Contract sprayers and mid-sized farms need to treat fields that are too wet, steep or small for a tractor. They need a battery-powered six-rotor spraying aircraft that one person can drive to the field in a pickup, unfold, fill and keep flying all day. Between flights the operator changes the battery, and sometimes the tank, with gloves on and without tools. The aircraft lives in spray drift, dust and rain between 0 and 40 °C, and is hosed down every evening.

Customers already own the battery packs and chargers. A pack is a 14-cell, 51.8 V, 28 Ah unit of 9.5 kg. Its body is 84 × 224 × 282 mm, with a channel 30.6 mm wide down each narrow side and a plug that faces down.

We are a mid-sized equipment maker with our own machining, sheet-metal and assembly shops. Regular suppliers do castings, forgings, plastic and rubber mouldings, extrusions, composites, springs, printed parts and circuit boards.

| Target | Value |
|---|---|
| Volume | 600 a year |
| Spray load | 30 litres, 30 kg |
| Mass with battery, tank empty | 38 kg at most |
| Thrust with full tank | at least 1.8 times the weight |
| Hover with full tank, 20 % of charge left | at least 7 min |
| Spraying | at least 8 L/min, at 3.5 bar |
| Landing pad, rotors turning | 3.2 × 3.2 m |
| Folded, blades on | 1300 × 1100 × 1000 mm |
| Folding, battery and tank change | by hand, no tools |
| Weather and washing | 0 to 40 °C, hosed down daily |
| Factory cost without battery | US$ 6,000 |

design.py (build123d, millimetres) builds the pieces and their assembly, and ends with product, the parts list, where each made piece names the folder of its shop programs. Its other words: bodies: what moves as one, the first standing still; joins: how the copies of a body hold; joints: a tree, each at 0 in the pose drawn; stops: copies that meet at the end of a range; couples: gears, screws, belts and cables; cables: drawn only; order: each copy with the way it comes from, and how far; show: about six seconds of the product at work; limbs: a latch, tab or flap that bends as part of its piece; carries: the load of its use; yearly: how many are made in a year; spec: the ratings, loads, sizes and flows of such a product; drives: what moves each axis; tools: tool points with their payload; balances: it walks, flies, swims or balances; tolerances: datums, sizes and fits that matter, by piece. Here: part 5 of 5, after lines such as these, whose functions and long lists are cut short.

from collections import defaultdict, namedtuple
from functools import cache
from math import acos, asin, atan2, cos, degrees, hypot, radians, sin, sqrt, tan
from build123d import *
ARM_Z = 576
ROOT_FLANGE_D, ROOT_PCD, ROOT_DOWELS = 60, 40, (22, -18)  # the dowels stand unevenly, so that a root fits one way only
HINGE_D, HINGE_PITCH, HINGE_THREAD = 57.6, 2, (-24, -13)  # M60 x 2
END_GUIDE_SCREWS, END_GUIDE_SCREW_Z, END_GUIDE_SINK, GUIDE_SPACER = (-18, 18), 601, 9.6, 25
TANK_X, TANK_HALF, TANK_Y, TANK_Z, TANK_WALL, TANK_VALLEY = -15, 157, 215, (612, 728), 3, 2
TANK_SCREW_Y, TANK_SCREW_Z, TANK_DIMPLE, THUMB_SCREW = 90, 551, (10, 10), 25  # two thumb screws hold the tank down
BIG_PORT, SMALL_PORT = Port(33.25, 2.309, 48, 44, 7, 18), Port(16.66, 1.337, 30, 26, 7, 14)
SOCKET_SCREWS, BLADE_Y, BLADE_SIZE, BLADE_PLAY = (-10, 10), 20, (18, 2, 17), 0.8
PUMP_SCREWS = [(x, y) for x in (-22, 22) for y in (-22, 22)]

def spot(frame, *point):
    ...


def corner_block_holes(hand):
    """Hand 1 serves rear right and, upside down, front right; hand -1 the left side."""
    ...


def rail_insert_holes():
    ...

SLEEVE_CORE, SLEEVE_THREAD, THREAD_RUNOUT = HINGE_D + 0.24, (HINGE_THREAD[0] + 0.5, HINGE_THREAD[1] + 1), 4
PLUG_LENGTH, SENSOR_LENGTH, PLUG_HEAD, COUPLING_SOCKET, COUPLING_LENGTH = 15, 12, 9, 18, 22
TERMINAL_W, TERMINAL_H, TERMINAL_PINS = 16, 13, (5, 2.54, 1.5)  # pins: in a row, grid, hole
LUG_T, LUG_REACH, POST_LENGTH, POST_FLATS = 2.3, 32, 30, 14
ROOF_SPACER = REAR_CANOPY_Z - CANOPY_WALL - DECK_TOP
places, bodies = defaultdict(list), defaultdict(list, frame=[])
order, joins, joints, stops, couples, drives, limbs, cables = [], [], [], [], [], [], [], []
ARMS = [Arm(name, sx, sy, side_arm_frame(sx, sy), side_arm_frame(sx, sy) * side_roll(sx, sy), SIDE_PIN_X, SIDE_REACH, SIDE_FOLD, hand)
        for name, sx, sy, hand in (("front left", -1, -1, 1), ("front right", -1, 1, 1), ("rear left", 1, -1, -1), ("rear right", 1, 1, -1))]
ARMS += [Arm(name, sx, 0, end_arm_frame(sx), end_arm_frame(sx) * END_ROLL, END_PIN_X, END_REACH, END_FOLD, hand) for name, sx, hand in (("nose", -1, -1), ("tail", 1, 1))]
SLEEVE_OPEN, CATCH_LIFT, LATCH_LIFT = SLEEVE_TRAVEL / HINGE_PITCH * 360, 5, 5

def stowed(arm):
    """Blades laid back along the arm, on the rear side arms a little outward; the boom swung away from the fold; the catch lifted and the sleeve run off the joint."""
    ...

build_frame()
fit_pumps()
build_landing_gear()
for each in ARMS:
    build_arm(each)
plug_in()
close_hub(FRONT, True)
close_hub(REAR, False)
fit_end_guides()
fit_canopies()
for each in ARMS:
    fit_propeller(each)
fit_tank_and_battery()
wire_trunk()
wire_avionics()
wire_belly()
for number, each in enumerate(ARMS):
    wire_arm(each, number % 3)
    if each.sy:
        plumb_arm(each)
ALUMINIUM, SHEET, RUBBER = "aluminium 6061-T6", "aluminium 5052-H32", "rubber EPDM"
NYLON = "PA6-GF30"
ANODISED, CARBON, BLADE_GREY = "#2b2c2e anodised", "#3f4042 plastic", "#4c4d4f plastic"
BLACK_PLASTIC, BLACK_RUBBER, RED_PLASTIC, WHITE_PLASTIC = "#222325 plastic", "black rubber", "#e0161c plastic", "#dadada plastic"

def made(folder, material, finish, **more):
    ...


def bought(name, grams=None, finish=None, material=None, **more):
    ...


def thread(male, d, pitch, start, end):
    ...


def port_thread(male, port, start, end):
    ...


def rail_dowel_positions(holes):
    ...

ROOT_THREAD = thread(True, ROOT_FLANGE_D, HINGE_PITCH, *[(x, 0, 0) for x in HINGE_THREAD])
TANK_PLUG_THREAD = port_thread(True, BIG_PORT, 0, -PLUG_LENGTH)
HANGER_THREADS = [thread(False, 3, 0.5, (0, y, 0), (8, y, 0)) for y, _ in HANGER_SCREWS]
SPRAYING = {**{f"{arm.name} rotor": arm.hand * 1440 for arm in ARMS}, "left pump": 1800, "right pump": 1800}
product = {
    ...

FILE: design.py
    "pieces": {
        "Side rail": made("side_rail", ALUMINIUM, ANODISED),
        "Corner block right": made("corner_block_right", ALUMINIUM, ANODISED),
        "Corner block left": made("corner_block_left", ALUMINIUM, ANODISED),
        "End block": made("end_block", ALUMINIUM, ANODISED),
        "Front bulkhead": made("front_bulkhead", ALUMINIUM, ANODISED),
        "Middle bulkhead": made("middle_bulkhead", ALUMINIUM, ANODISED),
        "Rear bulkhead": made("rear_bulkhead", ALUMINIUM, ANODISED),
        "Battery guide": made("battery_guide", ALUMINIUM, ANODISED),
        "Front canopy bracket A": made("front_canopy_bracket_a", ALUMINIUM, ANODISED),
        "Front canopy bracket B": made("front_canopy_bracket_b", ALUMINIUM, ANODISED),
        "Rear canopy bracket A": made("rear_canopy_bracket_a", ALUMINIUM, ANODISED),
        "Rear canopy bracket B": made("rear_canopy_bracket_b", ALUMINIUM, ANODISED),
        "Front lower deck": made("front_lower_deck", ALUMINIUM, ANODISED),
        "Front upper deck": made("front_upper_deck", ALUMINIUM, ANODISED),
        "Rear lower deck": made("rear_lower_deck", ALUMINIUM, ANODISED),
        "Rear upper deck": made("rear_upper_deck", ALUMINIUM, ANODISED),
        "Pump plate": made("pump_plate", ALUMINIUM, ANODISED),
        "Hanger": made("hanger", SHEET, ANODISED),
        "Tank guide": made("tank_guide", "acetal (POM)", BLACK_PLASTIC),
        "Tank pad": made("tank_pad", RUBBER, BLACK_RUBBER),
        "Hook liner": made("hook_liner", RUBBER, BLACK_RUBBER),
        "Front canopy gasket": made("front_canopy_gasket", RUBBER, BLACK_RUBBER),
        "Rear canopy gasket": made("rear_canopy_gasket", RUBBER, BLACK_RUBBER),
        "Arm seal": made("arm_seal", RUBBER, BLACK_RUBBER),
        "Socket seal": made("socket_seal", RUBBER, BLACK_RUBBER),
        "Foot half": made("foot_half", RUBBER, BLACK_RUBBER),
        "Damping pad": made("damping_pad", "foam", BLACK_RUBBER),
        "Parking hook": made("parking_hook", NYLON, BLACK_PLASTIC),
        "Front canopy": made("front_canopy", "ASA", RED_PLASTIC),
        "Rear canopy": made("rear_canopy", "ASA", RED_PLASTIC),
        "Side hinge root": made("side_hinge_root", ALUMINIUM, ANODISED, threads=[ROOT_THREAD]),
        "End hinge root": made("end_hinge_root", ALUMINIUM, ANODISED, threads=[ROOT_THREAD]),
        "Side hinge socket": made("side_hinge_socket", ALUMINIUM, ANODISED),
        "End hinge socket": made("end_hinge_socket", ALUMINIUM, ANODISED),
        "Lock sleeve": made("lock_sleeve", ALUMINIUM, ANODISED, threads=[thread(False, ROOT_FLANGE_D, HINGE_PITCH, *[(x, 0, 0) for x in SLEEVE_THREAD])]),
        "Hinge bush": made("hinge_bush", "phosphor bronze", "bronze"),
        "Blade bush": made("blade_bush", "phosphor bronze", "bronze"),
        "Sleeve catch": made("sleeve_catch", "stainless spring steel 301", "blackened steel", flexible=True),
        "Reducer": made("reducer", ALUMINIUM, ANODISED),
        "Side hose clip": made("side_hose_clip", "PA6", BLACK_PLASTIC),
        "End arm band": made("end_arm_band", "PA6", BLACK_PLASTIC),
        "Motor mount": made("motor_mount", ALUMINIUM, ANODISED),
        "Pod plate": made("pod_plate", SHEET, ANODISED),
        "Controller housing": made("controller_housing", "aluminium A380", "#2c2d2f paint"),
        "Motor base": made("motor_base", ALUMINIUM, ANODISED),
        "Motor bell": made("motor_bell", ALUMINIUM, ANODISED),
        "Motor shaft": made("motor_shaft", "stainless steel 303", "stainless steel"),
        "Bearing spacer": made("bearing_spacer", ALUMINIUM, "aluminium"),
        "Shaft retainer": made("shaft_retainer", "stainless steel 304", "stainless steel"),
        "Propeller hub": made("propeller_hub", ALUMINIUM, ANODISED),
        "Propeller top plate": made("propeller_top_plate", ALUMINIUM, ANODISED),
        "Blade CCW": made("blade_ccw", NYLON, BLADE_GREY),
        "Blade CW": made("blade_cw", NYLON, BLADE_GREY),
        "Lamp lens": made("lamp_lens", "PC", "clear"),
        "Lamp board": made("lamp_board", "FR4", "black solder mask"),
        "Distribution board": made("distribution_board", "FR4", "green solder mask"),
        "Boom clamp": made("boom_clamp", ALUMINIUM, ANODISED),
        "Bar clamp": made("bar_clamp", ALUMINIUM, ANODISED),
        "Skid clamp": made("skid_clamp", ALUMINIUM, ANODISED),
        "Brace clamp half": made("brace_clamp_half", ALUMINIUM, ANODISED),
        "Strut eye": made("strut_eye", NYLON, BLACK_PLASTIC),
        "Boom eye": made("boom_eye", ALUMINIUM, ANODISED),
        "Boom tee": made("boom_tee", NYLON, BLACK_PLASTIC),
        "Brace": made("brace", ALUMINIUM, ANODISED),
        "Accessory bar": made("accessory_bar", ALUMINIUM, ANODISED),
        "Tie tube": made("tie_tube", ALUMINIUM, ANODISED),
        "Boom stem": made("boom_stem", ALUMINIUM, ANODISED),
        "Boom branch": made("boom_branch", ALUMINIUM, ANODISED),
        "Leg A": made("leg_a", ALUMINIUM, ANODISED),
        "Leg B": made("leg_b", ALUMINIUM, ANODISED),
        "Leg socket": made("leg_socket", ALUMINIUM, ANODISED),
        "Skid": made("skid", ALUMINIUM, ANODISED),
        "Skid spigot": made("skid_spigot", ALUMINIUM, "aluminium"),
        "Tank": made("tank", "HDPE", WHITE_PLASTIC),
        "Filler cap": made("filler_cap", "PP", BLACK_PLASTIC),
        "Filler seal": made("filler_seal", RUBBER, BLACK_RUBBER),
        "Side rail left": made("side_rail_left", ALUMINIUM, ANODISED),
        "Rail insert": made("rail_insert", ALUMINIUM, ANODISED),
        "Battery latch": made("battery_latch", "stainless spring steel 301", "blackened steel", flexible=True),
        "Front floor gasket": made("front_floor_gasket", RUBBER, BLACK_RUBBER),
        "Rear floor gasket": made("rear_floor_gasket", RUBBER, BLACK_RUBBER),
        "Skirt seal": made("skirt_seal", "foam", BLACK_RUBBER),
        "Pivot pin": made("pivot_pin", "stainless steel 303", "stainless steel"),
        "Rear distribution board": made("rear_distribution_board", "FR4", "green solder mask"),
        "Cable liner": made("cable_liner", RUBBER, BLACK_RUBBER),
        "Tank end guide": made("tank_end_guide", "acetal (POM)", BLACK_PLASTIC),
        "Side arm tube": bought("carbon fibre tube 50 x 47, cut to length and drilled", 204, CARBON, "carbon fibre"),
        "End arm tube": bought("carbon fibre tube 40 x 37, cut to length and drilled", 127, CARBON, "carbon fibre"),
        "Stub tube": bought("short carbon fibre tube 40 x 37, cut to length and drilled", 63, CARBON, "carbon fibre"),
        "Stator": bought("frameless outrunner motor 9620, 100 rpm/V, 36 slots, 42 poles, 60 V 85 A", 560, "copper", "steel"),
        "Magnet ring": bought("frameless outrunner motor 9620, 100 rpm/V, 36 slots, 42 poles, 60 V 85 A", 190, ANODISED, "steel"),
        "Bearing outer ring": bought("BEARING 6001"),
        "Bearing inner ring": bought("BEARING 6001"),
        "Speed controller": bought("potted speed controller 14S 120 A with 5 V lamp output", 110, "green plastic", "plastic"),
        "Blade washer": bought("steel-backed PTFE thrust washer 10.2 x 24 x 1", 2.5, "steel", "steel"),
        "Hinge pin": bought("hardened and ground stainless dowel pin 8 m6 x 32, ISO 8734 C1", 12.4, "stainless steel", "stainless steel"),
        "Nozzle body": bought("flat fan spray nozzle 110 deg with drip valve, strainer and bayonet cap", 20, BLACK_PLASTIC, "PA6"),
        "Nozzle cap": bought("flat fan spray nozzle 110 deg with drip valve, strainer and bayonet cap", 10, "#b4692a plastic", "acetal (POM)"),
        "Push fitting": bought("push-fit hose connector 6 mm, M8 x 1, with seal and inner hexagon", 4, BLACK_PLASTIC, "acetal (POM)", threads=[thread(True, 8, 1, (0, 0, 0), (0, 0, -7))]),
        "Breather cap": bought("tank breather cap G1 with seal and two-way air valve, 10 L/min at 1 kPa", 14, WHITE_PLASTIC, "PP", threads=TANK_PLUG_THREAD),
        "Outlet strainer": bought("tank outlet G1 with seal, 50 mesh strainer and a coupling socket that shuts when parted", 34, WHITE_PLASTIC, "PP", threads=TANK_PLUG_THREAD),
        "Hose coupling": bought("valved quick coupling plug for 12 mm hose", 8, WHITE_PLASTIC, "PP"),
        "Tank boss": bought("spin-weld tank boss G1", 13, WHITE_PLASTIC, "HDPE", threads=port_thread(False, BIG_PORT, BIG_PORT.height, BIG_PORT.height - BIG_PORT.length)),
        "Sensor boss": bought("spin-weld tank boss G3/8", 5, WHITE_PLASTIC, "HDPE", threads=port_thread(False, SMALL_PORT, SMALL_PORT.height, SMALL_PORT.height - SMALL_PORT.length)),
        "Y-piece": bought("push-fit Y-piece 6 mm with lug", 9, BLACK_PLASTIC, "acetal (POM)"),
        "Pump": bought("brushless motor 44 to 61 V 60 W with controller and diaphragm pump head 5 L/min", 310, BLACK_PLASTIC, "plastic", threads=[thread(False, 4, 0.7, (x, y, 0), (x, y, -7)) for x, y in PUMP_SCREWS]),
        "Pump rotor": bought("brushless motor 44 to 61 V 60 W with controller and diaphragm pump head 5 L/min", 80, "steel", "steel"),
        "Flow meter": bought("two-channel flow meter 0.5 to 10 L/min, 5 V", 110, BLACK_PLASTIC, "plastic", threads=HANGER_THREADS),
        "Level sensor": bought("optical level sensor 5 V, G3/8, with seal and plug", 14, BLACK_PLASTIC, "plastic", threads=port_thread(True, SMALL_PORT, 0, -SENSOR_LENGTH)),
        "Camera": bought("pilot camera with two lamps, 12 V 8 W", 95, BLACK_PLASTIC, "plastic", threads=HANGER_THREADS),
        "Camera lens": bought("camera lens cover 16", 1, "#1b2030 plastic", "glass"),
        "Camera lamp": bought("lamp lens 17", 1, WHITE_PLASTIC, "plastic"),
        "Radar": bought("24 GHz obstacle radar 12 V 2 W with mounting lug", 85, "#3a3b3d plastic", "plastic"),
        "Post antenna": bought("satellite helix antenna with M6 stud", 22, BLACK_PLASTIC, "plastic", threads=[thread(True, 6, 1, (0, 0, 0), (0, 0, -16))]),
        "Whip antenna": bought("2.4 GHz whip antenna with M6 stud", 10, BLACK_PLASTIC, "plastic", threads=[thread(True, 6, 1, (0, 0, 0), (0, 0, -16))]),
        "Flight controller": bought("agricultural flight controller 5 V 4 W", 90, BLACK_PLASTIC, "plastic"),
        "Power module": bought("power module 14S to 5 V 3 A and 12 V 2 A", 45, BLACK_PLASTIC, "plastic"),
        "CAN hub": bought("CAN hub, 12 ports, 12 V", 40, BLACK_PLASTIC, "plastic"),
        "Radio receiver": bought("radio and video receiver 5 V 3 W", 45, BLACK_PLASTIC, "plastic"),
        "Satellite receiver": bought("RTK satellite receiver 5 V 1 W", 35, BLACK_PLASTIC, "plastic"),
        "Battery": bought("plug-in lithium battery 14S 28 Ah, 51.8 V, with protection, thermistor, fuse and anti-spark switch", 9470, "#a9abad plastic", "plastic"),
        "Battery handle": bought("plug-in lithium battery 14S 28 Ah, 51.8 V, with protection, thermistor, fuse and anti-spark switch", 30, BLACK_PLASTIC, "plastic"),
        "Battery socket": bought("floating blade socket for plug-in battery, M8 bars, 200 A, 550 A peak", 130, BLACK_PLASTIC, "plastic", threads=[thread(False, 4, 0.7, (x, 0, 0), (x, 0, 10)) for x in SOCKET_SCREWS]),
        "Socket cap": bought("rubber sealing plug 17", 1, BLACK_RUBBER, "rubber"),
        "XT90 socket": bought("XT90PW board socket, 90 A", 7, "yellow plastic", "plastic"),
        "XT90 plug": bought("XT90 keyed plug, 90 A", 7, "yellow plastic", "plastic"),
        "XT30 socket": bought("XT30PW board socket, 30 A", 1, "yellow plastic", "plastic"),
        "XT30 plug": bought("XT30 keyed plug, 30 A", 1, "yellow plastic", "plastic"),
        "Power terminal": bought("board power terminal M8, 25 pins, 320 A", 24, "tin", "brass", threads=[thread(False, 8, 1.25, (0, 0, TERMINAL_H), (0, 0, 0.5))]),
        "Power post": bought("copper power post M8, 14 across flats, 30 long, 600 A", 44, "tin", "copper", threads=[thread(True, 8, 1.25, (0, 0, 0), (0, 0, -12)), thread(False, 8, 1.25, (0, 0, POST_LENGTH), (0, 0, POST_LENGTH - 15))]),
        "Terminal boot": bought("silicone terminal boot 16", 4, BLACK_RUBBER, "silicone"),
        "Post boot": bought("silicone terminal sleeve 16 x 36", 5, BLACK_RUBBER, "silicone"),
        "Trunk lug": bought("insulated ring lug M8, 4 AWG, 300 A", 16, "tin", "copper"),
        "Phase plug": bought("insulated 4 mm bullet plug, 100 A", 2, "brass", "brass"),
        "Phase sleeve": bought("silicone sleeve 3.6 x 6.5 x 9", 0.3, BLACK_RUBBER, "silicone"),
        "Grommet": bought("rubber grommet 16 x 20", 2, BLACK_RUBBER, "rubber"),
        "Camera grommet": bought("split sealing grommet 20 for one 2.5 mm lead", 3, BLACK_RUBBER, "rubber"),
        "Pump grommet": bought("split sealing grommet 20 for four 2.5 mm leads", 3, BLACK_RUBBER, "rubber"),
        "Arm grommet": bought("split, ribbed EPDM sealing grommet 25 for two 4.5 mm leads and one 2.5 mm lead", 7, BLACK_RUBBER, "rubber"),
        "Lead bush": bought("rubber cable bush 12.4 x 15 x 6", 1, BLACK_RUBBER, "rubber"),
        "Lead coupling": bought("XT90 keyed inline plug and socket with two signal pins, 90 A", 16, "yellow plastic", "plastic"),
        "Sleeve O-ring": bought("ORING 57x2"),
        "Wave washer M5": bought("DIN137 M5"),
        "Wave washer M8": bought("DIN137 M8"),
        "Wave washer M10": bought("DIN137 M10"),
        "Washer M4": {"bought": "ISO7089 M4", "finish": "stainless steel"},
        "Washer M5": {"bought": "ISO7089 M5", "finish": "blackened steel"},
        "Dowel 4x10": bought("ISO2338 4x10"),
        "Dowel 8x14": bought("ISO2338 8x14"),
        "Side rivet": bought("stainless countersunk blind rivet 3.2 x 8", 0.4, "stainless steel", "stainless steel", set=True),
        "End rivet": bought("stainless countersunk blind rivet 3.2 x 12", 0.6, "stainless steel", "stainless steel", set=True),
        "Reducer rivet": bought("stainless blind rivet 3.2 x 10", 0.6, "blackened steel", "stainless steel", set=True),
        "Thumb screw": bought("knurled thumb screw DIN 464 M6 x 25 with locking patch", 29, "stainless steel", "stainless steel", threads=[thread(True, 6, 1, (0, 0, 0), (0, 0, -THUMB_SCREW))]),
        "Guide spacer": bought("hexagon spacer M4 x 25, male and female", 3, "aluminium", "aluminium", threads=[thread(True, 4, 0.7, (0, 0, 0), (0, 0, -8)), thread(False, 4, 0.7, (0, 0, GUIDE_SPACER), (0, 0, GUIDE_SPACER - 10))]),
        "Roof spacer": bought("hexagon spacer M3 x 40", 2.5, "aluminium", "aluminium", threads=[thread(False, 3, 0.5, (0, 0, z), (0, 0, z + 8)) for z in (0, ROOF_SPACER - 8)]),
        "Insert M4": bought("INSERT M4x6"),
        "Crush sleeve": bought("aluminium spacer 4.3 x 6 x 18", 0.7, "aluminium", "aluminium"),
        "Button screw M3x6": {"bought": "ISO7380 M3x6", "finish": "stainless steel"},
        "Button screw M3x8": {"bought": "ISO7380 M3x8", "finish": "stainless steel"},
        "Button screw M4x6": {"bought": "ISO7380 M4x6", "finish": "stainless steel"},
        "Button screw M4x10": {"bought": "ISO7380 M4x10", "finish": "stainless steel"},
        "Button screw M4x12": {"bought": "ISO7380 M4x12", "finish": "stainless steel"},
        "Button screw M4x16": {"bought": "ISO7380 M4x16", "finish": "blackened steel"},
        "Button screw M4x20": {"bought": "ISO7380 M4x20", "finish": "blackened steel"},
        "Button screw M4x25": {"bought": "ISO7380 M4x25", "finish": "stainless steel"},
        "Button screw M4x30": {"bought": "ISO7380 M4x30", "finish": "stainless steel"},
        "Button screw M5x10": {"bought": "ISO7380 M5x10", "finish": "stainless steel"},
        "Button screw M5x30": {"bought": "ISO7380 M5x30", "finish": "blackened steel"},
        "Button screw M6x16": {"bought": "ISO7380 M6x16", "finish": "stainless steel"},
        "Button screw M8x12": {"bought": "ISO7380 M8x12", "finish": "stainless steel"},
        "Button screw M8x16": {"bought": "ISO7380 M8x16", "finish": "stainless steel"},
        "Cap screw M4x14": {"bought": "ISO4762 M4x14", "finish": "blackened steel"},
        "Cap screw M4x16": {"bought": "ISO4762 M4x16", "finish": "blackened steel"},
        "Cap screw M4x35": {"bought": "ISO4762 M4x35", "finish": "blackened steel"},
        "Cap screw M4x45": {"bought": "ISO4762 M4x45", "finish": "stainless steel"},
        "Cap screw M5x25": {"bought": "ISO4762 M5x25", "finish": "stainless steel"},
        "Countersunk screw M4x10": {"bought": "ISO10642 M4x10", "finish": "stainless steel"},
        "Countersunk screw M6x20": {"bought": "ISO10642 M6x20", "finish": "stainless steel"},
        "Tapping screw 2.2x6.5": {"bought": "TAPPING 2.2x6.5", "finish": "stainless steel"},
        "Tapping screw 2.2x9.5": {"bought": "TAPPING 2.2x9.5", "finish": "blackened steel"},
        "Lock nut M4": {"bought": "ISO10511 M4", "finish": "stainless steel"},
        "Lock nut M5": {"bought": "ISO7040 M5", "finish": "stainless steel"},
        "Clinch nut M3": bought("CLINCH M3"),
        "Clinch nut M4": bought("CLINCH M4"),
        "Standoff M3x20": bought("STANDOFF M3x20"),
    },
    "bodies": bodies,
    "joins": joins,
    "joints": joints,
    "stops": stops,
    "couples": couples,
    "drives": drives,
    "limbs": limbs,
    "cables": cables,
    "order": order,
    "tolerances": {"Rail insert": rail_dowel_positions(rail_insert_holes()), "Corner block right": rail_dowel_positions(corner_block_holes(1)), "Corner block left": rail_dowel_positions(corner_block_holes(-1))},
    "balances": True,
    "tools": [{"on": "Tank-1", "at": [TANK_X, 0, ARM_Z], "payload_kg": 30}],
    "carries": [{"on": ["Tank-1"], "newtons": 300}],
    "show": [
        {"move": SPRAYING, "seconds": 3.5, "steady": True},
        {"move": {f"{arm.name} catch": CATCH_LIFT for arm in ARMS}, "seconds": 0.2},
        {"move": {name: value for arm in ARMS for name, value in stowed(arm).items()}, "seconds": 1},
        {"move": {f"{arm.name} fold": arm.fold for arm in ARMS if arm.sx > 0 or not arm.sy}, "seconds": 1.2},
        {"move": {f"{arm.name} fold": arm.fold for arm in ARMS if arm.sx < 0 and arm.sy}, "seconds": 1.2},
    ],
    "spec": {
        "grams": 38000,
        "volts": 51.8,
        "flows": [{"of": "water", "bar": 3.5, "in": spot(places["Push fitting"][0], 0, 0, 16), "out": spot(places["Nozzle cap"][0], 0, 0, -59), "bore": 1.5}],
    },
}
